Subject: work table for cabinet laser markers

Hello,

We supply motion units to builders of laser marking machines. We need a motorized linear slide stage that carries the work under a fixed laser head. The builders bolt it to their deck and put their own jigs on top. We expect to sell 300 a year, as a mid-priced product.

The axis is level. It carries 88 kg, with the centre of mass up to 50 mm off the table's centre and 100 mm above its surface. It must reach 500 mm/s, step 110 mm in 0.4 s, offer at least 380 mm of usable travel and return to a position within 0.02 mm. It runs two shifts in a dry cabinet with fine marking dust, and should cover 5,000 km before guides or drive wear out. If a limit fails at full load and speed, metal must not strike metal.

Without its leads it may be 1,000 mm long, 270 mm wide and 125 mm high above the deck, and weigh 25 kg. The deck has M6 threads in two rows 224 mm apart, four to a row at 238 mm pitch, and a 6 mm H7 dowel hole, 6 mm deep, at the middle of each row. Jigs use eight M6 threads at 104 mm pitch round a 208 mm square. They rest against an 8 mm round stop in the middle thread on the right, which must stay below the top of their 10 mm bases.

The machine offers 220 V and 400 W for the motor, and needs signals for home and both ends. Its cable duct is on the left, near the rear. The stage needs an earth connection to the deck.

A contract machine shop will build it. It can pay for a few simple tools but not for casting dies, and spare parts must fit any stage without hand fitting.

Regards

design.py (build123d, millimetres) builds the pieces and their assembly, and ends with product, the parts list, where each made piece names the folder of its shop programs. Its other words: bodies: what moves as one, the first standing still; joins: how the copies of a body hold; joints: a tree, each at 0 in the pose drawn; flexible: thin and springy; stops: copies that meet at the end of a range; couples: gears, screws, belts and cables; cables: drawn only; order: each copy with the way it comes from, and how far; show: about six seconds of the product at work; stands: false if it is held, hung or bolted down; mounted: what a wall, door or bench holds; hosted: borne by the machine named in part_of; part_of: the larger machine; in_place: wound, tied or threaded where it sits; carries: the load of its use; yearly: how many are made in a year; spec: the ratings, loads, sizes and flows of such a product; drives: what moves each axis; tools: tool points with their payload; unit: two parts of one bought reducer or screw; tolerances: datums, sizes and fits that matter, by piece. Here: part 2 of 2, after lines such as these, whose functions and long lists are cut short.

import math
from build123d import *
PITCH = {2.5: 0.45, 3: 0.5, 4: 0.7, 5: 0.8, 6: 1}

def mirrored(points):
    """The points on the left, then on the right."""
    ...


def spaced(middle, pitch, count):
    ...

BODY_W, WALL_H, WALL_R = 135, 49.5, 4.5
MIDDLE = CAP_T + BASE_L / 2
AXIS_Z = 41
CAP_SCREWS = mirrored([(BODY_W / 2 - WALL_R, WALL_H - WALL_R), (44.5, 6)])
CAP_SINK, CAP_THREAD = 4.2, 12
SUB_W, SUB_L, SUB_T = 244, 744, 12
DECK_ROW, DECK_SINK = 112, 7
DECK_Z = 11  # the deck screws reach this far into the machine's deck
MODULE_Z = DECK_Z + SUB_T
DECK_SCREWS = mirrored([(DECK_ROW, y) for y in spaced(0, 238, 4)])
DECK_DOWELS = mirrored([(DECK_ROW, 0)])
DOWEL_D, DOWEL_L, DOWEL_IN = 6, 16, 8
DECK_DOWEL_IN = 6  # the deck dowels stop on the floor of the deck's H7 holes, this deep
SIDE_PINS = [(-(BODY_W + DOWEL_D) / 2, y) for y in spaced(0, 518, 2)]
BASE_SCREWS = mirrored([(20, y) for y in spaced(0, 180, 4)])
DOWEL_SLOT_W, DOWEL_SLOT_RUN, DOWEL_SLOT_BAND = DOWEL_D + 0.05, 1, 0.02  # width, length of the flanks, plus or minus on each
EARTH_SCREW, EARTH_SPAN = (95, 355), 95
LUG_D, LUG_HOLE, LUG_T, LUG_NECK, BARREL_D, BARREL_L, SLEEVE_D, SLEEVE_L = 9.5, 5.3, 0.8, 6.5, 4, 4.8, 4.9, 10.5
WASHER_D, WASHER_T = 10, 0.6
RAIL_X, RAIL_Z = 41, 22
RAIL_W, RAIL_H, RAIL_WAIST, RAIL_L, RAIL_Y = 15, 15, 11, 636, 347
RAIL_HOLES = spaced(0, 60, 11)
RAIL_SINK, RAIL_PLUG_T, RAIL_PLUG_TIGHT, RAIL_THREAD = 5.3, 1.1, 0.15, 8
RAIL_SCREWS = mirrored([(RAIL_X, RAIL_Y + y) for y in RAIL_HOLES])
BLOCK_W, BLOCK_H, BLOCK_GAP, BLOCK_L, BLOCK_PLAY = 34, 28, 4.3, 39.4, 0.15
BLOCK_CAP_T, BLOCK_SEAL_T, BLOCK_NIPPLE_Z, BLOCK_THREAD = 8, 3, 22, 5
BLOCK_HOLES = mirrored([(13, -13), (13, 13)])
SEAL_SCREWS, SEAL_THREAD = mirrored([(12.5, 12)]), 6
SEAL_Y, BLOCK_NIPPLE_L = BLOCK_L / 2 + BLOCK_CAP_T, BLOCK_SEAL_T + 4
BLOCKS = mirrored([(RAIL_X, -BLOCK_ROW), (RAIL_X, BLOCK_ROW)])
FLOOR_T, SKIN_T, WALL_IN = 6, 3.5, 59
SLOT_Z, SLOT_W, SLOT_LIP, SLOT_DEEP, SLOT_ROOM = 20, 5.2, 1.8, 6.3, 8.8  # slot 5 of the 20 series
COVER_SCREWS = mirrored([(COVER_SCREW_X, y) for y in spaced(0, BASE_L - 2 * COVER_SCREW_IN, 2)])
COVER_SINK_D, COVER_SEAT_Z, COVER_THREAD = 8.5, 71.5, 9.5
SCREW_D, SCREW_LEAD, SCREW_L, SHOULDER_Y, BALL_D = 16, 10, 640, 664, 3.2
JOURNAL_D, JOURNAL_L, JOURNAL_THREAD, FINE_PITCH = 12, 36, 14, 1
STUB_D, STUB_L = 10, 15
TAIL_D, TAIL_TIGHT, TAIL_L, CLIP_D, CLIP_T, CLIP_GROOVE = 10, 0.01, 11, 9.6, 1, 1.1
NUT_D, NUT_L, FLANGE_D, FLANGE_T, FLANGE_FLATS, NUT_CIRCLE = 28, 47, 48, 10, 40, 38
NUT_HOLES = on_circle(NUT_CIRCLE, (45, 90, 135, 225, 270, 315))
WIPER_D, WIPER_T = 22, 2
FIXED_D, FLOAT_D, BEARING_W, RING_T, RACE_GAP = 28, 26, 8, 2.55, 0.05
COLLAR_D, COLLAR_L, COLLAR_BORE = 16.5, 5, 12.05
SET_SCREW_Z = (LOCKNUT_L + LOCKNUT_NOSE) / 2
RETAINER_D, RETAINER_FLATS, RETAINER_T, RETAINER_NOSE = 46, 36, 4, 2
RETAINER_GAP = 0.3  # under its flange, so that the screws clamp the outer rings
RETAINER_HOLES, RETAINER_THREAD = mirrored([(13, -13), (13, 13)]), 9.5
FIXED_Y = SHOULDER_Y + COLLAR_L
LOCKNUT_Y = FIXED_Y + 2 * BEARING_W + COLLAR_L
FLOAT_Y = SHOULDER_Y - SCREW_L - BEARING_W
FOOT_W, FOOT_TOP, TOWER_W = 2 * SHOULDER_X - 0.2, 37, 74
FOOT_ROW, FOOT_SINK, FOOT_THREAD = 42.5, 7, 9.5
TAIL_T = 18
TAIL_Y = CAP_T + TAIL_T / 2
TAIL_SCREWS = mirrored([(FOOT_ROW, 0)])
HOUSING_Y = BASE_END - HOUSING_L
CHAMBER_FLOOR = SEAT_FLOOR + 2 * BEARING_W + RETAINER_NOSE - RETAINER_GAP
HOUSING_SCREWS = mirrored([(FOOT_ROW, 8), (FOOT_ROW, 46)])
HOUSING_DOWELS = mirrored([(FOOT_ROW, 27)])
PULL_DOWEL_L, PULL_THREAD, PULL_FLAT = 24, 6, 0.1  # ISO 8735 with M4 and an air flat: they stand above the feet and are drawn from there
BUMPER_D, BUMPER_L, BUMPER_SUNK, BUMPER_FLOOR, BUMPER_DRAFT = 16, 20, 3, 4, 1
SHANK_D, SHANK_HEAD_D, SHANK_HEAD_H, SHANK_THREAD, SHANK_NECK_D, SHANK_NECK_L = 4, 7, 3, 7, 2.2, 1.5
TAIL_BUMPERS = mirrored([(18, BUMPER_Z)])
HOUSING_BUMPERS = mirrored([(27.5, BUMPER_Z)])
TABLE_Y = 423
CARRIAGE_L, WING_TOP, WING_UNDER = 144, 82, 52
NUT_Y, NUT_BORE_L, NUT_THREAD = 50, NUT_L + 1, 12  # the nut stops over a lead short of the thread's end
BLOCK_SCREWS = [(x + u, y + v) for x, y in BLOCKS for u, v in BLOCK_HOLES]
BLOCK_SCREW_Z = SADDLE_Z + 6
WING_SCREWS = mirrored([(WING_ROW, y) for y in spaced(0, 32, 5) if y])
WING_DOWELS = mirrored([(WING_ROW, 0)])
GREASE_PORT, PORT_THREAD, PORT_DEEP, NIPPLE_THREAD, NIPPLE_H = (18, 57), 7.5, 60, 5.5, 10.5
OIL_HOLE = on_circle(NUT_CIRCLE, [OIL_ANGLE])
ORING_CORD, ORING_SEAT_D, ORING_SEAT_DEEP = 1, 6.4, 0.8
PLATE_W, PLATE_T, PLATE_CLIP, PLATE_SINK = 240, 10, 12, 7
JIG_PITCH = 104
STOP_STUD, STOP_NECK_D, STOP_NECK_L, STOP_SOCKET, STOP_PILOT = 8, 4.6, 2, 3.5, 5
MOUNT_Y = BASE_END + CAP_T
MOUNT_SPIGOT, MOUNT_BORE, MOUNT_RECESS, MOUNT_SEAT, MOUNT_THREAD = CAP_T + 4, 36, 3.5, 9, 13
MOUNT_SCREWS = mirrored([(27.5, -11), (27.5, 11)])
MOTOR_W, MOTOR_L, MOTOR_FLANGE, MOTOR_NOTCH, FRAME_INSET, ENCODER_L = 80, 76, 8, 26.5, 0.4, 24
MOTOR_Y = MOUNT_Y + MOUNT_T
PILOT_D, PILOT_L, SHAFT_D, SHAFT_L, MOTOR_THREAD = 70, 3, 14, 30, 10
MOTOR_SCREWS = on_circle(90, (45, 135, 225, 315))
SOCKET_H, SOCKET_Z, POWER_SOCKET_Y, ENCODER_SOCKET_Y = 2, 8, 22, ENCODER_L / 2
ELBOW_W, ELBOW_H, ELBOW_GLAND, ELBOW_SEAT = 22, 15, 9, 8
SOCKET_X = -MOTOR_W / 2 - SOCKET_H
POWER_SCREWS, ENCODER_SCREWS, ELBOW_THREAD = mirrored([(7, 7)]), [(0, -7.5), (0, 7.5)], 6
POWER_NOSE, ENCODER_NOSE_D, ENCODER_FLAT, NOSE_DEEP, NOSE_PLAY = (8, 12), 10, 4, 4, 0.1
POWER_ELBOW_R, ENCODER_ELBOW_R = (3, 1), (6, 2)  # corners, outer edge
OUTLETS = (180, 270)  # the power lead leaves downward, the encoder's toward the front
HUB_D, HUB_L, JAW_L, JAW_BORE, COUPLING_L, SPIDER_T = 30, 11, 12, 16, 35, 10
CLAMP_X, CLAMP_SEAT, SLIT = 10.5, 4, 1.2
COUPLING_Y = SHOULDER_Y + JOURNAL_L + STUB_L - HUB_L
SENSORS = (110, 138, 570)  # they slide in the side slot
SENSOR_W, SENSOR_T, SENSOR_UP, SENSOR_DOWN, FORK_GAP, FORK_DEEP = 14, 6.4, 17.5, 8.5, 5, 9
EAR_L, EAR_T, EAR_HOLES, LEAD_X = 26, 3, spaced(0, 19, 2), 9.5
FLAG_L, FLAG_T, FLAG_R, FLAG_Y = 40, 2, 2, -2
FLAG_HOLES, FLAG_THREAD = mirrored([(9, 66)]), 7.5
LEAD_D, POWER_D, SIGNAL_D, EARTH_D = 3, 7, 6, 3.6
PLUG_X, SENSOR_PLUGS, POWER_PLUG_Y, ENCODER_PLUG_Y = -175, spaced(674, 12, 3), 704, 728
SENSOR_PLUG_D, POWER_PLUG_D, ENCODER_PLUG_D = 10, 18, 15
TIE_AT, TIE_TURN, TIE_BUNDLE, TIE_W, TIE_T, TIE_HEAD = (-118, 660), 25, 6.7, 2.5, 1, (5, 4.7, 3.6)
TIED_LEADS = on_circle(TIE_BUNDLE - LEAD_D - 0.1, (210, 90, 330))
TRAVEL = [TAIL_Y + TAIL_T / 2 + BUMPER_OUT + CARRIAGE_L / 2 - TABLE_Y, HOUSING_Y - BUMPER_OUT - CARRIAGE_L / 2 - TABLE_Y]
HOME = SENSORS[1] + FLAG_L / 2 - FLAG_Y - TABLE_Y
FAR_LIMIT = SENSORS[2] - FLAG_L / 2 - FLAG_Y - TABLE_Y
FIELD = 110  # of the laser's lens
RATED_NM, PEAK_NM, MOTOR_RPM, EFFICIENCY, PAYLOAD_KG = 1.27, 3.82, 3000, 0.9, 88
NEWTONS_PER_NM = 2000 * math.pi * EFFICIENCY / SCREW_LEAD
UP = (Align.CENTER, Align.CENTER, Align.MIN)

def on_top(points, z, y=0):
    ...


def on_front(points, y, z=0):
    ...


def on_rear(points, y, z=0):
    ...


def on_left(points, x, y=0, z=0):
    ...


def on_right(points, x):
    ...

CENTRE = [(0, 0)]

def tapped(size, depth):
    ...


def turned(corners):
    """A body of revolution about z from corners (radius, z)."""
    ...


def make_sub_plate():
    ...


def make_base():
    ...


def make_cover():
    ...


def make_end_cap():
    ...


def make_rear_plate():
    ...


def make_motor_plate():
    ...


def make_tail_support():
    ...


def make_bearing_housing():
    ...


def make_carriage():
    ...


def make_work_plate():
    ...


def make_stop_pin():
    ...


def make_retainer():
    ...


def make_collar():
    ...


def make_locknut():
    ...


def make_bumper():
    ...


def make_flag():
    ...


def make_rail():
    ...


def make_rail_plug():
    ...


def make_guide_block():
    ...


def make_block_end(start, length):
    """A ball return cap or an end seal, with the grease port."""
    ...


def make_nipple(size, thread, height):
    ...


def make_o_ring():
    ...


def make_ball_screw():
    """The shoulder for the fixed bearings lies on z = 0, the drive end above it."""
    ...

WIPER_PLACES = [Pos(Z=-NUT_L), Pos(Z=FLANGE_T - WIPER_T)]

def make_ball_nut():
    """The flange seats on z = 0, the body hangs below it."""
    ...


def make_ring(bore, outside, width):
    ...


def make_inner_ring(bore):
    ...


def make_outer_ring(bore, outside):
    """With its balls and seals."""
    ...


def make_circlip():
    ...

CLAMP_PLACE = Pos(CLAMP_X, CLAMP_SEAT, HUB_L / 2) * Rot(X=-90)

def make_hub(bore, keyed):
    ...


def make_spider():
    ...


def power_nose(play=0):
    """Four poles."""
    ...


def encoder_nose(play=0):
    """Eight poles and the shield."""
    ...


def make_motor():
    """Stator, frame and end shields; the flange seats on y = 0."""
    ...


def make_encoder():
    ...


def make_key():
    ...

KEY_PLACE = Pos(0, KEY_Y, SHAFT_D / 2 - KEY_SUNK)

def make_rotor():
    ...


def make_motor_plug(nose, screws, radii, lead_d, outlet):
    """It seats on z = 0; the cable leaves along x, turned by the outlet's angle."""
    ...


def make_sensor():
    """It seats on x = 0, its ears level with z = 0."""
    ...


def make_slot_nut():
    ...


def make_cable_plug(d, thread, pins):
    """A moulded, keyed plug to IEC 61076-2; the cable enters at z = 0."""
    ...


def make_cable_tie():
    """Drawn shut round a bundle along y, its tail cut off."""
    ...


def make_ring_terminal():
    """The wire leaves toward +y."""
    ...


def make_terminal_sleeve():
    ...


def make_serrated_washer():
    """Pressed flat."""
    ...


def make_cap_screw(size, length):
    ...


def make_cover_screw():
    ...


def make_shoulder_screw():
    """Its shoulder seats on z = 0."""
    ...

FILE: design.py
def make_set_screw():
    """Its brass tip ends on z = 0."""
    with BuildPart() as screw:
        add(turned([(0, 0), (0.95, 0), (0.95, 0.9), (1.6, 0.9), (2, 1.3), (2, 4.6), (1.6, 5), (0, 5)]))
        with BuildSketch(Plane.XY.offset(5)):
            RegularPolygon(1, 6, major_radius=False)
        extrude(amount=-1.5, mode=Mode.SUBTRACT)
    return screw.part


def make_dowel(d, length):
    with BuildPart() as dowel:
        Cylinder(d / 2, length, align=UP)
        chamfer(dowel.edges().filter_by(GeomType.CIRCLE), d / 10)
    return dowel.part


def make_pull_dowel():
    with BuildPart() as dowel:
        add(make_dowel(DOWEL_D, PULL_DOWEL_L))
        with Locations((0, 0, PULL_DOWEL_L)):
            tapped(4, PULL_THREAD)
        with Locations((0, DOWEL_D / 2)):
            Box(DOWEL_D, 2 * PULL_FLAT, PULL_DOWEL_L, align=UP, mode=Mode.SUBTRACT)
    return dowel.part


# Where things stand
DECK = Pos(Z=DECK_Z)
MODULE = Pos(Z=MODULE_Z)
TABLE = MODULE * Pos(Y=TABLE_Y)
TAIL = MODULE * Pos(Y=TAIL_Y)
HOUSING = MODULE * Pos(Y=HOUSING_Y)
MOTOR = MODULE * Pos(0, MOTOR_Y, AXIS_Z)
SUB_PLATE = DECK * Pos(Y=MIDDLE)
EARTH_POINTS = [SUB_PLATE * Pos(*EARTH_SCREW, SUB_T), SUB_PLATE * Pos(*EARTH_SCREW) * Pos(Y=EARTH_SPAN) * Rot(Z=180)]
SOCKETS = (POWER_SOCKET_Y, MOTOR_L + ENCODER_SOCKET_Y)
SOCKET_SEATS = [MOTOR * seat for seat in on_left([(y, SOCKET_Z) for y in SOCKETS], SOCKET_X)]
TIE = MODULE * Pos(*TIE_AT, TIE_BUNDLE / 2 + TIE_T) * Rot(Z=TIE_TURN)


def on_axis(y):
    """On the screw's axis, z toward the motor."""
    return MODULE * Pos(0, y, AXIS_Z) * Rot(X=-90)


def placed(piece, frame, places):
    return [frame * place * piece for place in places]


if __name__ == "__main__":
    m3x8, m4x10, m4x12, m4x16, m5x10, m5x16, m5x20, m5x30, m6x12, m6x16 = (
        make_cap_screw(*size) for size in [(3, 8), (4, 10), (4, 12), (4, 16), (5, 10), (5, 16), (5, 20), (5, 30), (6, 12), (6, 16)])
    dowel = make_dowel(DOWEL_D, DOWEL_L)
    blocks = [Pos(x, y, RAIL_Z) * Rot(Z=180 if y < 0 else 0) for x, y in BLOCKS]  # nipples outward: an 8 mm nozzle reaches them through the side openings
    block_ends = [block * Rot(Z=turn) for block in blocks for turn in (0, 180)]
    block_nipple, = on_rear(CENTRE, SEAL_Y + BLOCK_SEAL_T, BLOCK_NIPPLE_Z)
    bumpers = on_rear(TAIL_BUMPERS, TAIL_Y + TAIL_T / 2 - BUMPER_SUNK) + on_front(HOUSING_BUMPERS, HOUSING_Y + BUMPER_SUNK)
    pair = [Pos(), Pos(Z=BEARING_W)]
    nut = on_axis(TABLE_Y + NUT_Y)
    retainer = on_axis(HOUSING_Y + CHAMBER_FLOOR + RETAINER_GAP)
    screw_hub = on_axis(COUPLING_Y) * Rot(Z=180)
    motor_hub = on_axis(COUPLING_Y + COUPLING_L) * Rot(Z=90) * Rot(X=180)
    plug_screws = [place for y, screws in zip(SOCKETS, (POWER_SCREWS, ENCODER_SCREWS)) for place in on_left(screws, SOCKET_X - ELBOW_SEAT, y, SOCKET_Z)]
    ears = [(y + ear, SLOT_Z) for y in SENSORS for ear in EAR_HOLES]

    assembly = Compound(children=[
        SUB_PLATE * make_sub_plate(),  # Sub-plate-1
        *placed(m6x16, SUB_PLATE, on_top(DECK_SCREWS, SUB_T - DECK_SINK)),  # Deck screw
        *placed(dowel, SUB_PLATE, on_top(DECK_DOWELS, -DECK_DOWEL_IN)),  # Deck dowel
        *placed(dowel, SUB_PLATE, on_top(SIDE_PINS, SUB_T - DOWEL_IN)),  # Side pin
        MODULE * Pos(Y=MIDDLE) * make_base(),  # Base-1
        *placed(m6x16, MODULE, on_top(BASE_SCREWS, FLOOR_T, MIDDLE)),  # Base screw
        *placed(make_rail(), MODULE, on_top(mirrored([(RAIL_X, RAIL_Y)]), RAIL_Z)),  # Rail
        *placed(m4x16, MODULE, on_top(RAIL_SCREWS, RAIL_Z + RAIL_H - RAIL_SINK)),  # Rail screw
        *placed(make_rail_plug(), MODULE, on_top(RAIL_SCREWS, RAIL_Z + RAIL_H)),  # Rail cap
        *placed(make_guide_block(), TABLE, blocks),  # Guide block
        *placed(make_block_end(BLOCK_L / 2, BLOCK_CAP_T), TABLE, block_ends),  # Block return cap
        *placed(make_block_end(SEAL_Y, BLOCK_SEAL_T), TABLE, block_ends),  # Block end seal
        *placed(make_cap_screw(2.5, 16), TABLE, [end * place for end in block_ends for place in on_rear(SEAL_SCREWS, SEAL_Y + BLOCK_SEAL_T)]),  # Seal screw
        *placed(make_nipple(4, BLOCK_NIPPLE_L, 5.5), TABLE, [block * block_nipple for block in blocks]),  # Block nipple
        TABLE * make_carriage(),  # Carriage-1
        *placed(m4x10, TABLE, on_top(BLOCK_SCREWS, BLOCK_SCREW_Z)),  # Block screw
        on_axis(SHOULDER_Y) * make_ball_screw(),  # Ball screw-1
        nut * make_ball_nut(),  # Ball nut-1
        *placed(make_ring(SCREW_D + 0.2, WIPER_D, WIPER_T), nut, WIPER_PLACES),  # Nut wiper
        TABLE * on_right([GREASE_PORT], BODY_W / 2)[0] * make_nipple(6, NIPPLE_THREAD, NIPPLE_H),  # Grease nipple-1
        TABLE * on_rear(OIL_HOLE, NUT_Y - ORING_SEAT_DEEP / 2, AXIS_Z)[0] * make_o_ring(),  # Grease O-ring-1
        *placed(m5x20, nut, on_top(NUT_HOLES, FLANGE_T)),  # Flange screw
        HOUSING * make_bearing_housing(),  # Bearing housing-1
        *placed(m5x16, HOUSING, on_top(HOUSING_SCREWS, FOOT_TOP - FOOT_SINK)),  # Housing screw
        *placed(make_pull_dowel(), HOUSING, on_top(HOUSING_DOWELS, RAIL_Z - DOWEL_IN)),  # Housing dowel
        *placed(make_outer_ring(JOURNAL_D, FIXED_D), on_axis(FIXED_Y), pair),  # Fixed bearing outer ring
        *placed(make_inner_ring(JOURNAL_D), on_axis(FIXED_Y), pair),  # Fixed bearing inner ring
        retainer * make_retainer(),  # Retainer-1
        *placed(m4x12, retainer, on_top(RETAINER_HOLES, RETAINER_T)),  # Retainer screw
        *placed(make_collar(), Pos(), [on_axis(SHOULDER_Y), on_axis(LOCKNUT_Y - COLLAR_L)]),  # Collar
        on_axis(LOCKNUT_Y) * make_locknut(),  # Locknut-1
        MODULE * Pos(0, LOCKNUT_Y + SET_SCREW_Z, AXIS_Z + JOURNAL_D / 2) * make_set_screw(),  # Set screw-1
        TAIL * make_tail_support(),  # Tail support-1
        *placed(m5x16, TAIL, on_top(TAIL_SCREWS, FOOT_TOP - FOOT_SINK)),  # Tail screw
        on_axis(FLOAT_Y) * make_outer_ring(TAIL_D, FLOAT_D),  # Floating bearing outer ring-1
        on_axis(FLOAT_Y) * make_inner_ring(TAIL_D),  # Floating bearing inner ring-1
        on_axis(FLOAT_Y - CLIP_T) * make_circlip(),  # Circlip-1
        *placed(make_bumper(), MODULE, bumpers),  # Bumper
        *placed(make_shoulder_screw(), MODULE, bumpers),  # Bumper screw
        screw_hub * make_hub(STUB_D, keyed=False),  # Coupling screw hub-1
        motor_hub * make_hub(SHAFT_D, keyed=True),  # Coupling motor hub-1
        on_axis(COUPLING_Y + COUPLING_L / 2) * make_spider(),  # Coupling spider-1
        *[hub * CLAMP_PLACE * m4x12 for hub in (screw_hub, motor_hub)],  # Clamp screw
        MODULE * make_end_cap(),  # End cap-1
        MODULE * Pos(Y=MOUNT_Y) * Rot(Z=180) * make_rear_plate(),  # Rear plate-1
        *placed(m4x16, MODULE, on_front(CAP_SCREWS, CAP_SINK) + on_rear(CAP_SCREWS, MOUNT_Y - CAP_SINK)),  # End screw
        MODULE * Pos(0, MOUNT_Y, AXIS_Z) * make_motor_plate(),  # Motor plate-1
        *placed(m5x30, MODULE, on_rear(MOUNT_SCREWS, MOUNT_Y + MOUNT_SEAT, AXIS_Z)),  # Motor plate screw
        MOTOR * make_motor(),  # Motor stator-1
        MOTOR * make_rotor(),  # Motor rotor-1
        MOTOR * Pos(Y=MOTOR_L) * make_encoder(),  # Motor encoder-1
        MOTOR * KEY_PLACE * make_key(),  # Key-1
        *placed(m5x16, MOTOR, on_rear(MOTOR_SCREWS, MOTOR_FLANGE)),  # Motor screw
        SOCKET_SEATS[0] * make_motor_plug(power_nose(NOSE_PLAY), POWER_SCREWS, POWER_ELBOW_R, POWER_D, OUTLETS[0]),  # Motor connector-1
        SOCKET_SEATS[1] * make_motor_plug(encoder_nose(NOSE_PLAY), ENCODER_SCREWS, ENCODER_ELBOW_R, SIGNAL_D, OUTLETS[1]),  # Encoder connector-1
        *placed(make_cap_screw(2.5, 12), MOTOR, plug_screws),  # Connector screw
        *placed(make_sensor(), MODULE, [Pos(-BODY_W / 2, y, SLOT_Z) for y in SENSORS]),  # Fork sensor
        *placed(make_slot_nut(), MODULE, [place * Rot(Z=180 * k) for k, place in enumerate(on_left(ears, SLOT_LIP - BODY_W / 2))]),  # Slot nut
        *placed(m3x8, MODULE, on_left(ears, -EAR_T - BODY_W / 2)),  # Sensor screw
        TABLE * Pos(-BODY_W / 2, FLAG_Y) * make_flag(),  # Flag-1
        *placed(m3x8, TABLE, on_left(FLAG_HOLES, -FLAG_T - BODY_W / 2, FLAG_Y)),  # Flag screw
        MODULE * Pos(Y=MIDDLE) * make_cover(),  # Cover-1
        *placed(make_cover_screw(), MODULE, on_top(COVER_SCREWS, COVER_SEAT_Z, MIDDLE)),  # Cover screw
        *placed(dowel, TABLE, on_top(WING_DOWELS, WING_TOP - DOWEL_IN)),  # Plate dowel
        TABLE * Pos(Z=WING_TOP) * make_work_plate(),  # Work plate-1
        *placed(m6x12, TABLE, on_top(WING_SCREWS, WING_TOP + PLATE_T - PLATE_SINK)),  # Plate screw
        TABLE * Pos(JIG_PITCH, 0, WING_TOP + PLATE_T) * make_stop_pin(),  # Stop pin-1
        *placed(make_cable_plug(SENSOR_PLUG_D, 8, 4), DECK, on_left([(y, SENSOR_PLUG_D / 2) for y in SENSOR_PLUGS], PLUG_X)),  # Sensor plug
        DECK * Pos(PLUG_X, POWER_PLUG_Y, POWER_PLUG_D / 2) * Rot(Y=-90) * make_cable_plug(POWER_PLUG_D, 12, 4),  # Power plug-1
        DECK * Pos(PLUG_X, ENCODER_PLUG_Y, ENCODER_PLUG_D / 2) * Rot(Y=-90) * make_cable_plug(ENCODER_PLUG_D, 12, 8),  # Encoder plug-1
        TIE * make_cable_tie(),  # Cable tie-1
        *placed(make_serrated_washer(), Pos(), [point * Pos(Z=z) for z in (0, WASHER_T + LUG_T) for point in EARTH_POINTS]),  # Earth washer
        *placed(make_ring_terminal(), Pos(Z=WASHER_T), EARTH_POINTS),  # Earth terminal
        *placed(make_terminal_sleeve(), Pos(Z=WASHER_T), EARTH_POINTS),  # Terminal sleeve
        EARTH_POINTS[0] * Pos(Z=2 * WASHER_T + LUG_T) * m5x10,  # Earth screw-1
        EARTH_POINTS[1] * Pos(Z=2 * WASHER_T + LUG_T) * m5x10,  # Deck earth screw-1
    ])


# Entries of the product

def copies(name, last, first=1):
    return [f"{name}-{k}" for k in range(first, last + 1)]


def made(folder, material, finish):
    return {"folder": folder, "material": material, "finish": finish}


def unit(name, material, finish, grams, threads=()):
    return {"bought": name, "material": material, "finish": finish, "grams": grams, "threads": list(threads)}


def thread(d, start, end, male=False, pitch=None):
    return {"male": male, "d": d, "pitch": pitch or PITCH[d], "from": start, "to": end}


def thread_at(place, d, depth):
    return thread(d, place.position, (place * Pos(Z=-depth)).position)


def socket_threads(y, screws):
    return [thread_at(place, 2.5, ELBOW_THREAD) for place in on_left(screws, SOCKET_X, y, SOCKET_Z)]


def hole_and_slot(dowels, seat):
    """The slot's flanks are measured from the face that seats and the round dowel hole."""
    hole, (x, y) = dowels
    level = seat + DOWEL_IN / 2
    return {"general": "ISO 2768-mK", "datums": [(x, y + DOWEL_D, seat), (*hole, level)],
            "features": [{"at": (x, flank, level), "place": DOWEL_SLOT_BAND} for flank in spaced(y, DOWEL_SLOT_W, 2)]}


def put(names, way, travel):
    return {"put": names, "from": way, "travel": travel}


def block_parts(k):
    return [f"Guide block-{k}", *copies("Block return cap", 2 * k, 2 * k - 1), *copies("Block end seal", 2 * k, 2 * k - 1), f"Block nipple-{k}"]


def run_on_block(k):
    """A guide block, screwed together by its maker, goes on over the rail's end."""
    outer, inner = (FRONT, REAR) if BLOCKS[k - 1][1] < 0 else (REAR, FRONT)
    screws = copies("Seal screw", 4 * k, 4 * k - 3)
    return [{"group": f"block {k}", "steps": [{"put": block_parts(k)}, put(screws[:2], outer, 25), put(screws[2:], inner, 25)]},
            put([f"@block {k}"], FRONT, 520)]


def cable(d, points, plug_y, plug_d):
    """A lead that runs through the points, each with its direction, and ends in its plug."""
    return {"d": d, "finish": "black rubber", "through": [*[["frame", *point] for point in points], ["frame", (PLUG_X, plug_y, DECK_Z + plug_d / 2), LEFT]]}


def heading(x, y, z, degrees):
    """A point of a lead, z above the deck, where it runs level and so many degrees left of the way to the motor."""
    return (x, y, DECK_Z + z), (-math.sin(math.radians(degrees)), math.cos(math.radians(degrees)), 0)


def sensor_lead(k, points):
    """It leaves downward, lies on the sub-plate and passes through the tie."""
    start = (-BODY_W / 2 - LEAD_X, SENSORS[k], MODULE_Z + SLOT_Z - SENSOR_DOWN), (0, 0, -1)
    lying = [heading(x, y, SUB_T + LEAD_D / 2 + 0.1, turn) for x, y, turn in points]
    tied = [TIE * place for y in spaced(0, TIE_W, 2) for place in on_rear([TIED_LEADS[k]], y)]
    return cable(LEAD_D, [start, *lying, *[(place.position, place.z_axis.direction) for place in tied]], SENSOR_PLUGS[k], SENSOR_PLUG_D)


def motor_lead(k, d, points, plug_y, plug_d):
    gland = SOCKET_SEATS[k] * Rot(Z=OUTLETS[k]) * Pos(ELBOW_W / 2 + ELBOW_GLAND, 0, ELBOW_H / 2)
    return cable(d, [(gland.position, gland.x_axis.direction), *points], plug_y, plug_d)


ABOVE, FRONT, REAR, LEFT, RIGHT = (0, 0, 1), (0, -1, 0), (0, 1, 0), (-1, 0, 0), (1, 0, 0)
PLATE, PROFILE, ANODISED = "aluminium 6061-T6", "aluminium 6063-T6", "anodised aluminium"
RAIL = f"profile rail 15, {RAIL_L} long"
BLOCK = "profile rail carriage 15, standard, light preload, 11.4 kN"
BALL_SCREW = f"ball screw and nut 16 x 10, thread {SCREW_L} long, C7, 10.8 kN, preloaded 2% by oversize balls, axial oil hole"
FIXED_BEARING = "angular contact ball bearing 7001 2RS, 12 x 28 x 8, matched"
COUPLING = "backlash-free jaw coupling 30 x 35, clamp hubs 10 and 14 with M4 screws, 7.5 N m"
SERVO = "AC servo motor 220 V 400 W, 80 flange, 1.27 N m, 3000 rpm, with 2500-line encoder"
TERMINAL = "insulated ring lug DIN 46237 5-2.5, crimped on its lead"
SCREW_AXIS = (0, SHOULDER_Y, MODULE_Z + AXIS_Z)
DECK_FIXINGS = copies("Deck screw", len(DECK_SCREWS)) + copies("Deck dowel", len(DECK_DOWELS))
DECK_EARTH = ["Earth washer-2", "Earth terminal-2", "Terminal sleeve-2", "Earth washer-4", "Deck earth screw-1"]
PLUGS = [*copies("Sensor plug", len(SENSORS)), "Power plug-1", "Encoder plug-1"]
TOOL_POINT = (0, TABLE_Y, MODULE_Z + WING_TOP + PLATE_T)

product = {
    "name": "Motorized linear slide stage",
    "yearly": 300,
    "part_of": "laser marking machine",
    "stands": False,
    # The machine's deck holds these; the plugs only lie in its wiring duct, coupled to its leads
    "mounted": ["Sub-plate-1", *DECK_FIXINGS, *DECK_EARTH, *PLUGS],
    "pieces": {
        "Sub-plate": made("sub_plate", PLATE, "aluminium"),
        "Base": made("base", PROFILE, ANODISED),
        "Cover": made("cover", PROFILE, ANODISED),
        "End cap": made("end_cap", PLATE, ANODISED),
        "Rear plate": made("rear_plate", PLATE, ANODISED),
        "Motor plate": made("motor_plate", PLATE, ANODISED),
        "Tail support": made("tail_support", PLATE, ANODISED),
        "Bearing housing": made("bearing_housing", PLATE, ANODISED),
        "Carriage": made("carriage", PLATE, ANODISED),
        "Work plate": made("work_plate", PLATE, "aluminium") | {"threads": [thread(6, (JIG_PITCH, 0, PLATE_T), (JIG_PITCH, 0, 0))]},
        "Stop pin": made("stop_pin", "stainless steel 303", "stainless steel") | {"threads": [thread(6, (0, 0, -STOP_NECK_L), (0, 0, -STOP_STUD), True)]},
        "Retainer": made("retainer", "steel C45", "blackened steel"),
        "Collar": made("collar", "steel C45", "blackened steel"),
        "Locknut": made("locknut", "steel C45", "blackened steel"),
        "Bumper": made("bumper", "TPU", "black rubber"),
        "Flag": made("flag", "mild steel S235", "zinc steel"),
        "Rail": unit(RAIL, "bearing steel", "ground steel", 920),
        "Rail cap": unit("rail hole cap C4", "acetal", "#12804f plastic", 0.07),
        "Guide block": unit(BLOCK, "bearing steel", "ground steel", 160, [
            *[thread_at(place, 4, BLOCK_THREAD) for place in on_top(BLOCK_HOLES, BLOCK_H)],
            *[thread_at(place, 2.5, SEAL_THREAD) for place in on_front(SEAL_SCREWS, -BLOCK_L / 2) + on_rear(SEAL_SCREWS, BLOCK_L / 2)]]),
        "Block return cap": unit(BLOCK, "acetal", "#12804f plastic", 7, [thread_at(place, 4, BLOCK_THREAD) for place in on_rear(CENTRE, SEAL_Y, BLOCK_NIPPLE_Z)]),
        "Block end seal": unit(BLOCK, "rubber NBR", "#b8232d plastic", 2.5),
        "Block nipple": unit(BLOCK, "brass", "nickel", 1, [thread(4, (0, 0, -BLOCK_NIPPLE_L), (0, 0, 0), True)]),
        "Ball screw": unit(BALL_SCREW, "bearing steel", "bright steel", 975, [
            thread(SCREW_D, (0, 0, -SCREW_L), (0, 0, 0), True, SCREW_LEAD),
            thread(JOURNAL_D, (0, 0, JOURNAL_L - JOURNAL_THREAD), (0, 0, JOURNAL_L), True, FINE_PITCH)]),
        "Ball nut": unit(BALL_SCREW, "bearing steel", "grey steel", 240, [
            thread(SCREW_D, (0, 0, WIPER_T - NUT_L), (0, 0, FLANGE_T - WIPER_T), pitch=SCREW_LEAD)]),
        "Nut wiper": unit(BALL_SCREW, "acetal", "black plastic", 0.5),
        "Grease nipple": unit("brass grease nipple M6 for the ball nut", "brass", "brass", 3.1, [thread(6, (0, 0, -NIPPLE_THREAD), (0, 0, 0), True)]),
        "Grease O-ring": {"bought": "ORING 4x1", "material": "rubber NBR"},
        "Fixed bearing outer ring": unit(FIXED_BEARING, "bearing steel", "ground steel", 16),
        "Fixed bearing inner ring": unit(FIXED_BEARING, "bearing steel", "ground steel", 7),
        "Floating bearing outer ring": {"bought": "BEARING 6000"},
        "Floating bearing inner ring": {"bought": "BEARING 6000"},
        "Circlip": unit("shaft circlip DIN 471 10 x 1, groove 9.6 x 1.1", "spring steel", "blackened spring steel", 0.43) | {"flexible": True},
        "Coupling screw hub": unit(COUPLING, "aluminium", "aluminium", 22, [thread(4, (CLAMP_X, -SLIT / 2, HUB_L / 2), (CLAMP_X, -10, HUB_L / 2))]),
        "Coupling motor hub": unit(COUPLING, "aluminium", "aluminium", 20, [thread(4, (CLAMP_X, -SLIT / 2, HUB_L / 2), (CLAMP_X, -10, HUB_L / 2))]),
        "Coupling spider": unit(COUPLING, "polyurethane", "#d2401e plastic", 5),
        "Motor stator": unit(SERVO, "aluminium", "#26282b paint", 1280, socket_threads(POWER_SOCKET_Y, POWER_SCREWS)),
        "Motor rotor": unit(SERVO, "steel", "bright steel", 410),
        "Motor encoder": unit(SERVO, "PA6-GF30", "#26282b plastic", 110, socket_threads(ENCODER_SOCKET_Y, ENCODER_SCREWS)),
        "Key": unit("feather key 5 x 5 x 16, round ends", "steel C45", "bright steel", 2.9),
        "Motor connector": unit("angled servo power connector, 3 poles and earth, oblong key, 250 V, 10 A", "PA6", "black plastic", 12),
        "Encoder connector": unit("angled encoder connector, 8 poles, shielded, round key, 30 V, 1 A", "PA6", "black plastic", 12),
        "Fork sensor": unit("fork photo sensor, T shape, 5 mm gap, 24 V 12 mA, NPN, pre-wired", "PBT", "black plastic", 4),
        "Sensor plug": unit("moulded cable plug M8 A, 4 pins, 30 V, 3 A", "PA6", "black plastic", 5),
        "Power plug": unit("moulded cable plug M12 S, 3 pins and earth, 630 V, 12 A", "PA6", "black plastic", 20),
        "Encoder plug": unit("moulded cable plug M12 A, 8 pins, shielded, 30 V, 2 A", "PA6", "black plastic", 15),
        "Cable tie": unit("cable tie 2.5 x 100, nylon, 80 N", "pa66", "black plastic", 0.3) | {"flexible": True},
        "Earth terminal": unit(TERMINAL, "copper, tinned", "tin", 0.76),
        "Terminal sleeve": unit(TERMINAL, "pvc", "blue plastic", 0.09),
        "Earth washer": unit("serrated lock washer DIN 6798 A 5.3", "stainless steel", "stainless steel", 0.24),
        "Slot nut": unit("sliding T-nut M3 for slot 5, with sprung ball", "mild steel", "zinc steel", 2.6, [thread(3, (0, 0, 0.8), (0, 0, -3.7))]),
        "Set screw": unit("set screw with brass tip M4 x 5, socket 2", "steel, 45H", "black steel", 0.3, [thread(4, (0, 0, 0.9), (0, 0, 5), True)]),
        "Bumper screw": unit("shoulder screw 4 x 4, M3, 12.9", "alloy steel 12.9", "blackened steel", 1.5, [thread(3, (0, 0, -SHANK_NECK_L), (0, 0, -SHANK_THREAD), True)]),

        "Housing dowel": unit("pull dowel pin 6 m6 x 24, tapped M4, with air flat, ISO 8735", "hardened steel", "ground steel", 4.6, [thread_at(Pos(Z=PULL_DOWEL_L), 4, PULL_THREAD)]),
        "Deck screw": {"bought": "ISO4762 M6x16", "finish": "stainless steel", "hosted": True},
        "Base screw": {"bought": "ISO4762 M6x16"},
        "Plate screw": {"bought": "ISO4762 M6x12", "finish": "stainless steel"},
        "Motor plate screw": {"bought": "ISO4762 M5x30"},
        "Flange screw": {"bought": "ISO4762 M5x20"},
        "Housing screw": {"bought": "ISO4762 M5x16"},
        "Tail screw": {"bought": "ISO4762 M5x16"},
        "Motor screw": {"bought": "ISO4762 M5x16"},
        "Earth screw": {"bought": "ISO4762 M5x10", "finish": "stainless steel"},
        "Deck earth screw": {"bought": "ISO4762 M5x10", "finish": "stainless steel", "hosted": True},
        "Rail screw": {"bought": "ISO4762 M4x16"},
        "End screw": {"bought": "ISO4762 M4x16", "finish": "stainless steel"},
        "Retainer screw": {"bought": "ISO4762 M4x12"},
        "Block screw": {"bought": "ISO4762 M4x10"},
        "Clamp screw": {"bought": "ISO4762 M4x12"},  # comes with the coupling
        "Seal screw": {"bought": "ISO4762 M2.5x16"},
        "Connector screw": {"bought": "ISO4762 M2.5x12"},  # comes with the connector
        "Cover screw": {"bought": "ISO7380 M4x10", "finish": "stainless steel"},
        "Sensor screw": {"bought": "ISO4762 M3x8", "finish": "stainless steel"},
        "Flag screw": {"bought": "ISO4762 M3x8", "finish": "stainless steel"},
        "Deck dowel": {"bought": "ISO2338 6x16", "hosted": True},
        "Side pin": {"bought": "ISO2338 6x16"},
        "Plate dowel": {"bought": "ISO2338 6x16"},
    },
    "bodies": {
        "frame": ["Sub-plate-1", "Base-1"],
        "table": ["Carriage-1", "Work plate-1", "Stop pin-1", "Ball nut-1", "Grease nipple-1", "Grease O-ring-1", "Flag-1", *[part for k in range(1, 5) for part in block_parts(k)],
                  *copies("Seal screw", 16), *copies("Nut wiper", 2), *copies("Block screw", 16), *copies("Flange screw", 6), *copies("Flag screw", 2),
                  *copies("Plate screw", 8), *copies("Plate dowel", 2)],
        "screw": ["Ball screw-1", "Locknut-1", "Set screw-1", "Floating bearing inner ring-1", "Circlip-1", *copies("Collar", 2),
                  *copies("Fixed bearing inner ring", 2), "Coupling screw hub-1", "Coupling spider-1", "Coupling motor hub-1",
                  *copies("Clamp screw", 2), "Key-1", "Motor rotor-1"],
    },
    "joins": [
        *[[pin, "Sub-plate-1", "press"] for pin in [*copies("Side pin", 2), "Deck dowel-1"]],  # the deck alone holds the right deck dowel
        *[[pin, "Base-1", "press"] for pin in copies("Housing dowel", 2)],
        *[[pin, "Carriage-1", "press"] for pin in copies("Plate dowel", 2)],
        *[[cap, f"Rail-{k // len(RAIL_HOLES) + 1}", "press"] for k, cap in enumerate(copies("Rail cap", len(RAIL_SCREWS)))],
        ["Floating bearing inner ring-1", "Ball screw-1", "press"],
        ["Coupling screw hub-1", "Ball screw-1", "clamp"],
        ["Coupling motor hub-1", "Motor rotor-1", "clamp"],
    ],
    "tolerances": {"Work plate": hole_and_slot(WING_DOWELS, 0), "Bearing housing": hole_and_slot(HOUSING_DOWELS, RAIL_Z),
                   "Sub-plate": hole_and_slot(DECK_DOWELS, 0)},
    "joints": [
        {"name": "table", "type": "slide", "on": "frame", "moves": "table", "at": (0, TABLE_Y, MODULE_Z + AXIS_Z), "axis": REAR, "range": TRAVEL},
        {"name": "screw", "type": "hinge", "on": "frame", "moves": "screw", "at": SCREW_AXIS, "axis": REAR},
    ],
    "stops": [  # each end has two bumpers, which meet the carriage together and then give
        {"joint": "table", "at": TRAVEL[0], "between": ["Carriage-1", "Bumper-1"]},
        {"joint": "table", "at": TRAVEL[1], "between": ["Carriage-1", "Bumper-3"]},
    ],
    # The motor turns the screw and the screw moves the table; the drive is rated at the table, with the screw following
    "couples": [{"follows": "screw", "drive": "table", "ratio": -360 / SCREW_LEAD, "between": ["Ball screw-1", "Ball nut-1"], "unit": True}],
    "drives": [{"joint": "table", "by": ["Motor stator-1", "Motor rotor-1"], "rated": round(RATED_NM * NEWTONS_PER_NM),
                "peak": round(PEAK_NM * NEWTONS_PER_NM), "speed": MOTOR_RPM * SCREW_LEAD / 60, "brake": False}],
    "tools": [{"on": "Work plate-1", "at": TOOL_POINT, "payload_kg": PAYLOAD_KG}],
    "carries": [{"on": ["Work plate-1"], "newtons": round(9.81 * PAYLOAD_KG)}],
    # Drive, controller, 24 V supply and stop button belong to the machine's cabinet.
    #   220 V, 50 Hz, 4 A: mains, through a 6 A breaker and the emergency stop's contactor, to the 400 W servo drive,
    #   which trips when the motor is overloaded.
    #   Motor U, V, W and earth, 2.6 A rated, 7.8 A peak: drive, Power plug-1, cable 4 (4 x 0.75 mm2), Motor connector-1.
    #   Encoder A, B, Z and 5 V, 0.2 A: drive, Encoder plug-1, cable 5 (4 shielded pairs), Encoder connector-1.
    #   24 V, 36 mA: Sensor plug-1 to -3, cables 1 to 3 (plus, minus, mode, output), to the inputs near limit, home and far limit.
    #   Earth, 2.5 mm2: deck, cable 6, Earth screw-1, sub-plate, and through its masked underside the base. The motor has its own core.
    #   The axis is level and has no brake.
    "cables": [
        sensor_lead(0, [(-88, 117, 58), (-118, 144, 40), (-140, 205, 6), (-145, 325, 0), (-121, 490, -5), (-120, 620, -1)]),
        sensor_lead(1, [(-82, 150, 14), (-90, 250, 2), (-97, 382, 4), (-111, 562, 7), (-116, 620, 0)]),
        sensor_lead(2, [(-89, 566, 105), (-108, 578, 18), (-112, 620, 1)]),
        motor_lead(0, POWER_D, [heading(-72, 764, 16, 135), heading(-99, 725, 16, 142), heading(-124, 705, 16, 110)], POWER_PLUG_Y, POWER_PLUG_D),
        motor_lead(1, SIGNAL_D, [((-64, 802, MODULE_Z + 26), (-0.5, -0.2, -0.8)), heading(-108, 770, 16, 135)], ENCODER_PLUG_Y, ENCODER_PLUG_D),
        {"d": EARTH_D, "finish": "#8fb51e plastic", "through": [["frame", (point * Pos(0, LUG_NECK + BARREL_L, WASHER_T + BARREL_D / 2)).position, REAR]
                                                                for point in EARTH_POINTS]},
    ],
    "order": [
        {"put": ["Sub-plate-1"]},
        put(copies("Side pin", 2), ABOVE, 20),
        put(["Base-1"], ABOVE, 30),
        put(copies("Base screw", 8), ABOVE, 70),
        put(copies("Rail", 2), ABOVE, 40),
        put(copies("Rail screw", len(RAIL_SCREWS)), ABOVE, 40),
        put(copies("Rail cap", len(RAIL_SCREWS)), ABOVE, 20),
        *[step for k in (2, 1, 4, 3) for step in run_on_block(k)],
        put(["Carriage-1"], ABOVE, 50),
        put(copies("Block screw", 16), ABOVE, 45),
        put(["Grease nipple-1"], RIGHT, 30),
        put(["Grease O-ring-1"], REAR, 30),
        put(["Ball screw-1", "Ball nut-1", *copies("Nut wiper", 2)], REAR, 740),  # the nut stays loose until both bearings hold the screw
        put(["Collar-1"], REAR, 80),
        {"group": "fixed end", "steps": [
            {"put": ["Bearing housing-1"]},
            *[put([f"Fixed bearing outer ring-{k}", f"Fixed bearing inner ring-{k}"], REAR, 70) for k in (1, 2)],
            put(["Retainer-1"], REAR, 60),
            put(copies("Retainer screw", 4), REAR, 60),
            put(copies("Bumper", 4, 3), FRONT, 20),
            put(copies("Bumper screw", 4, 3), FRONT, 25)]},
        put(["@fixed end"], REAR, 90),
        put(copies("Housing dowel", 2), ABOVE, 60),
        put(copies("Housing screw", 4), ABOVE, 60),
        put(["Collar-2"], REAR, 60),
        put(["Locknut-1"], REAR, 60),
        put(["Set screw-1"], ABOVE, 30),
        {"group": "idle end", "steps": [
            {"put": ["Tail support-1"]},
            put(copies("Bumper", 2), REAR, 20),
            put(copies("Bumper screw", 2), REAR, 25)]},
        put(["Floating bearing outer ring-1", "Floating bearing inner ring-1"], FRONT, 30),
        put(["Circlip-1"], FRONT, 20),
        put(["@idle end"], FRONT, 40),
        # Started by hand; nipped with the table run up to the fixed bearings, where the nut centres itself; torqued with it run back to here.
        {"put": ["Flange screw-2"], "path": [(0, 60, 0), (20, 0, 0), (0, 0, 70)]},  # round the screw, to the lowest hole
        {"put": ["Flange screw-1", *copies("Flange screw", 6, 3)], "path": [(0, 60, 0), (0, 0, 70)]},
        put(["Rear plate-1"], REAR, 20),
        put(copies("End screw", 8, 5), REAR, 30),
        put(["Motor plate-1"], REAR, 30),
        put(copies("Motor plate screw", 4), REAR, 50),
        {"group": "motor", "steps": [
            {"put": ["Motor stator-1", "Motor rotor-1", "Motor encoder-1"]},
            put(["Key-1"], ABOVE, 45),
            put(["Coupling motor hub-1", "Coupling spider-1", "Coupling screw hub-1"], FRONT, 20),
            put(["Clamp screw-2"], RIGHT, 30)]},
        put(["@motor"], REAR, 70),
        put(["Clamp screw-1"], ABOVE, 45),
        put(copies("Motor screw", 4), REAR, 120),
        put(["Motor connector-1", "Encoder connector-1"], LEFT, 20),
        put(copies("Connector screw", 4), LEFT, 25),
        *[put([nut], FRONT, 600) for nut in reversed(copies("Slot nut", 6))],
        put(copies("Fork sensor", 3), LEFT, 30),
        put(copies("Sensor screw", 6), LEFT, 30),
        put(["Flag-1"], LEFT, 20),
        put(copies("Flag screw", 2), LEFT, 20),
        put(["End cap-1"], FRONT, 20),
        put(copies("End screw", 4), FRONT, 30),
        put(copies("Tail screw", 2), ABOVE, 60),  # with the table run up to centre the support, and the support against the end cap
        put(["Cover-1"], ABOVE, 30),
        put(copies("Cover screw", 4), ABOVE, 25),
        put(copies("Deck dowel", 2), ABOVE, 120),  # the slide goes onto the deck before the work plate roofs these
        put(copies("Deck screw", 8), ABOVE, 120),
        put(copies("Plate dowel", 2), ABOVE, 20),
        put(["Work plate-1"], ABOVE, 20),
        put(copies("Plate screw", 8), ABOVE, 30),
        put(["Stop pin-1"], ABOVE, 20),
        put(copies("Earth washer", 2), ABOVE, 20),
        *[put([f"Earth terminal-{k}", f"Terminal sleeve-{k}"], ABOVE, 20) for k in (1, 2)],
        put(copies("Earth washer", 4, 3), ABOVE, 20),
        put(["Earth screw-1", "Deck earth screw-1"], ABOVE, 25),
        put(PLUGS, ABOVE, 30),
        {"put": ["Cable tie-1"], "in_place": "tied"},
    ],
    "show": [
        {"move": {"table": HOME}, "seconds": 1.5},
        *[{"move": {"table": HOME + k * FIELD}, "seconds": 0.8} for k in (1, 2, 3)],
        {"move": {"table": FAR_LIMIT - 4}, "seconds": 0.8},
        {"move": {"table": 0}, "seconds": 1.3},
    ],
    "spec": {
        "grams": 20000,
        "volts": 220,
        "watts": 400,
        "loads": [{"joint": "table", "newtons": round(PEAK_NM * NEWTONS_PER_NM)}],  # the motor's peak thrust against the bumpers
        "work": [{"drive": "table", "by": "motor", "out": "table", "travel": TRAVEL[1] - TRAVEL[0], "rated": round(RATED_NM * NEWTONS_PER_NM)}],
    },
}
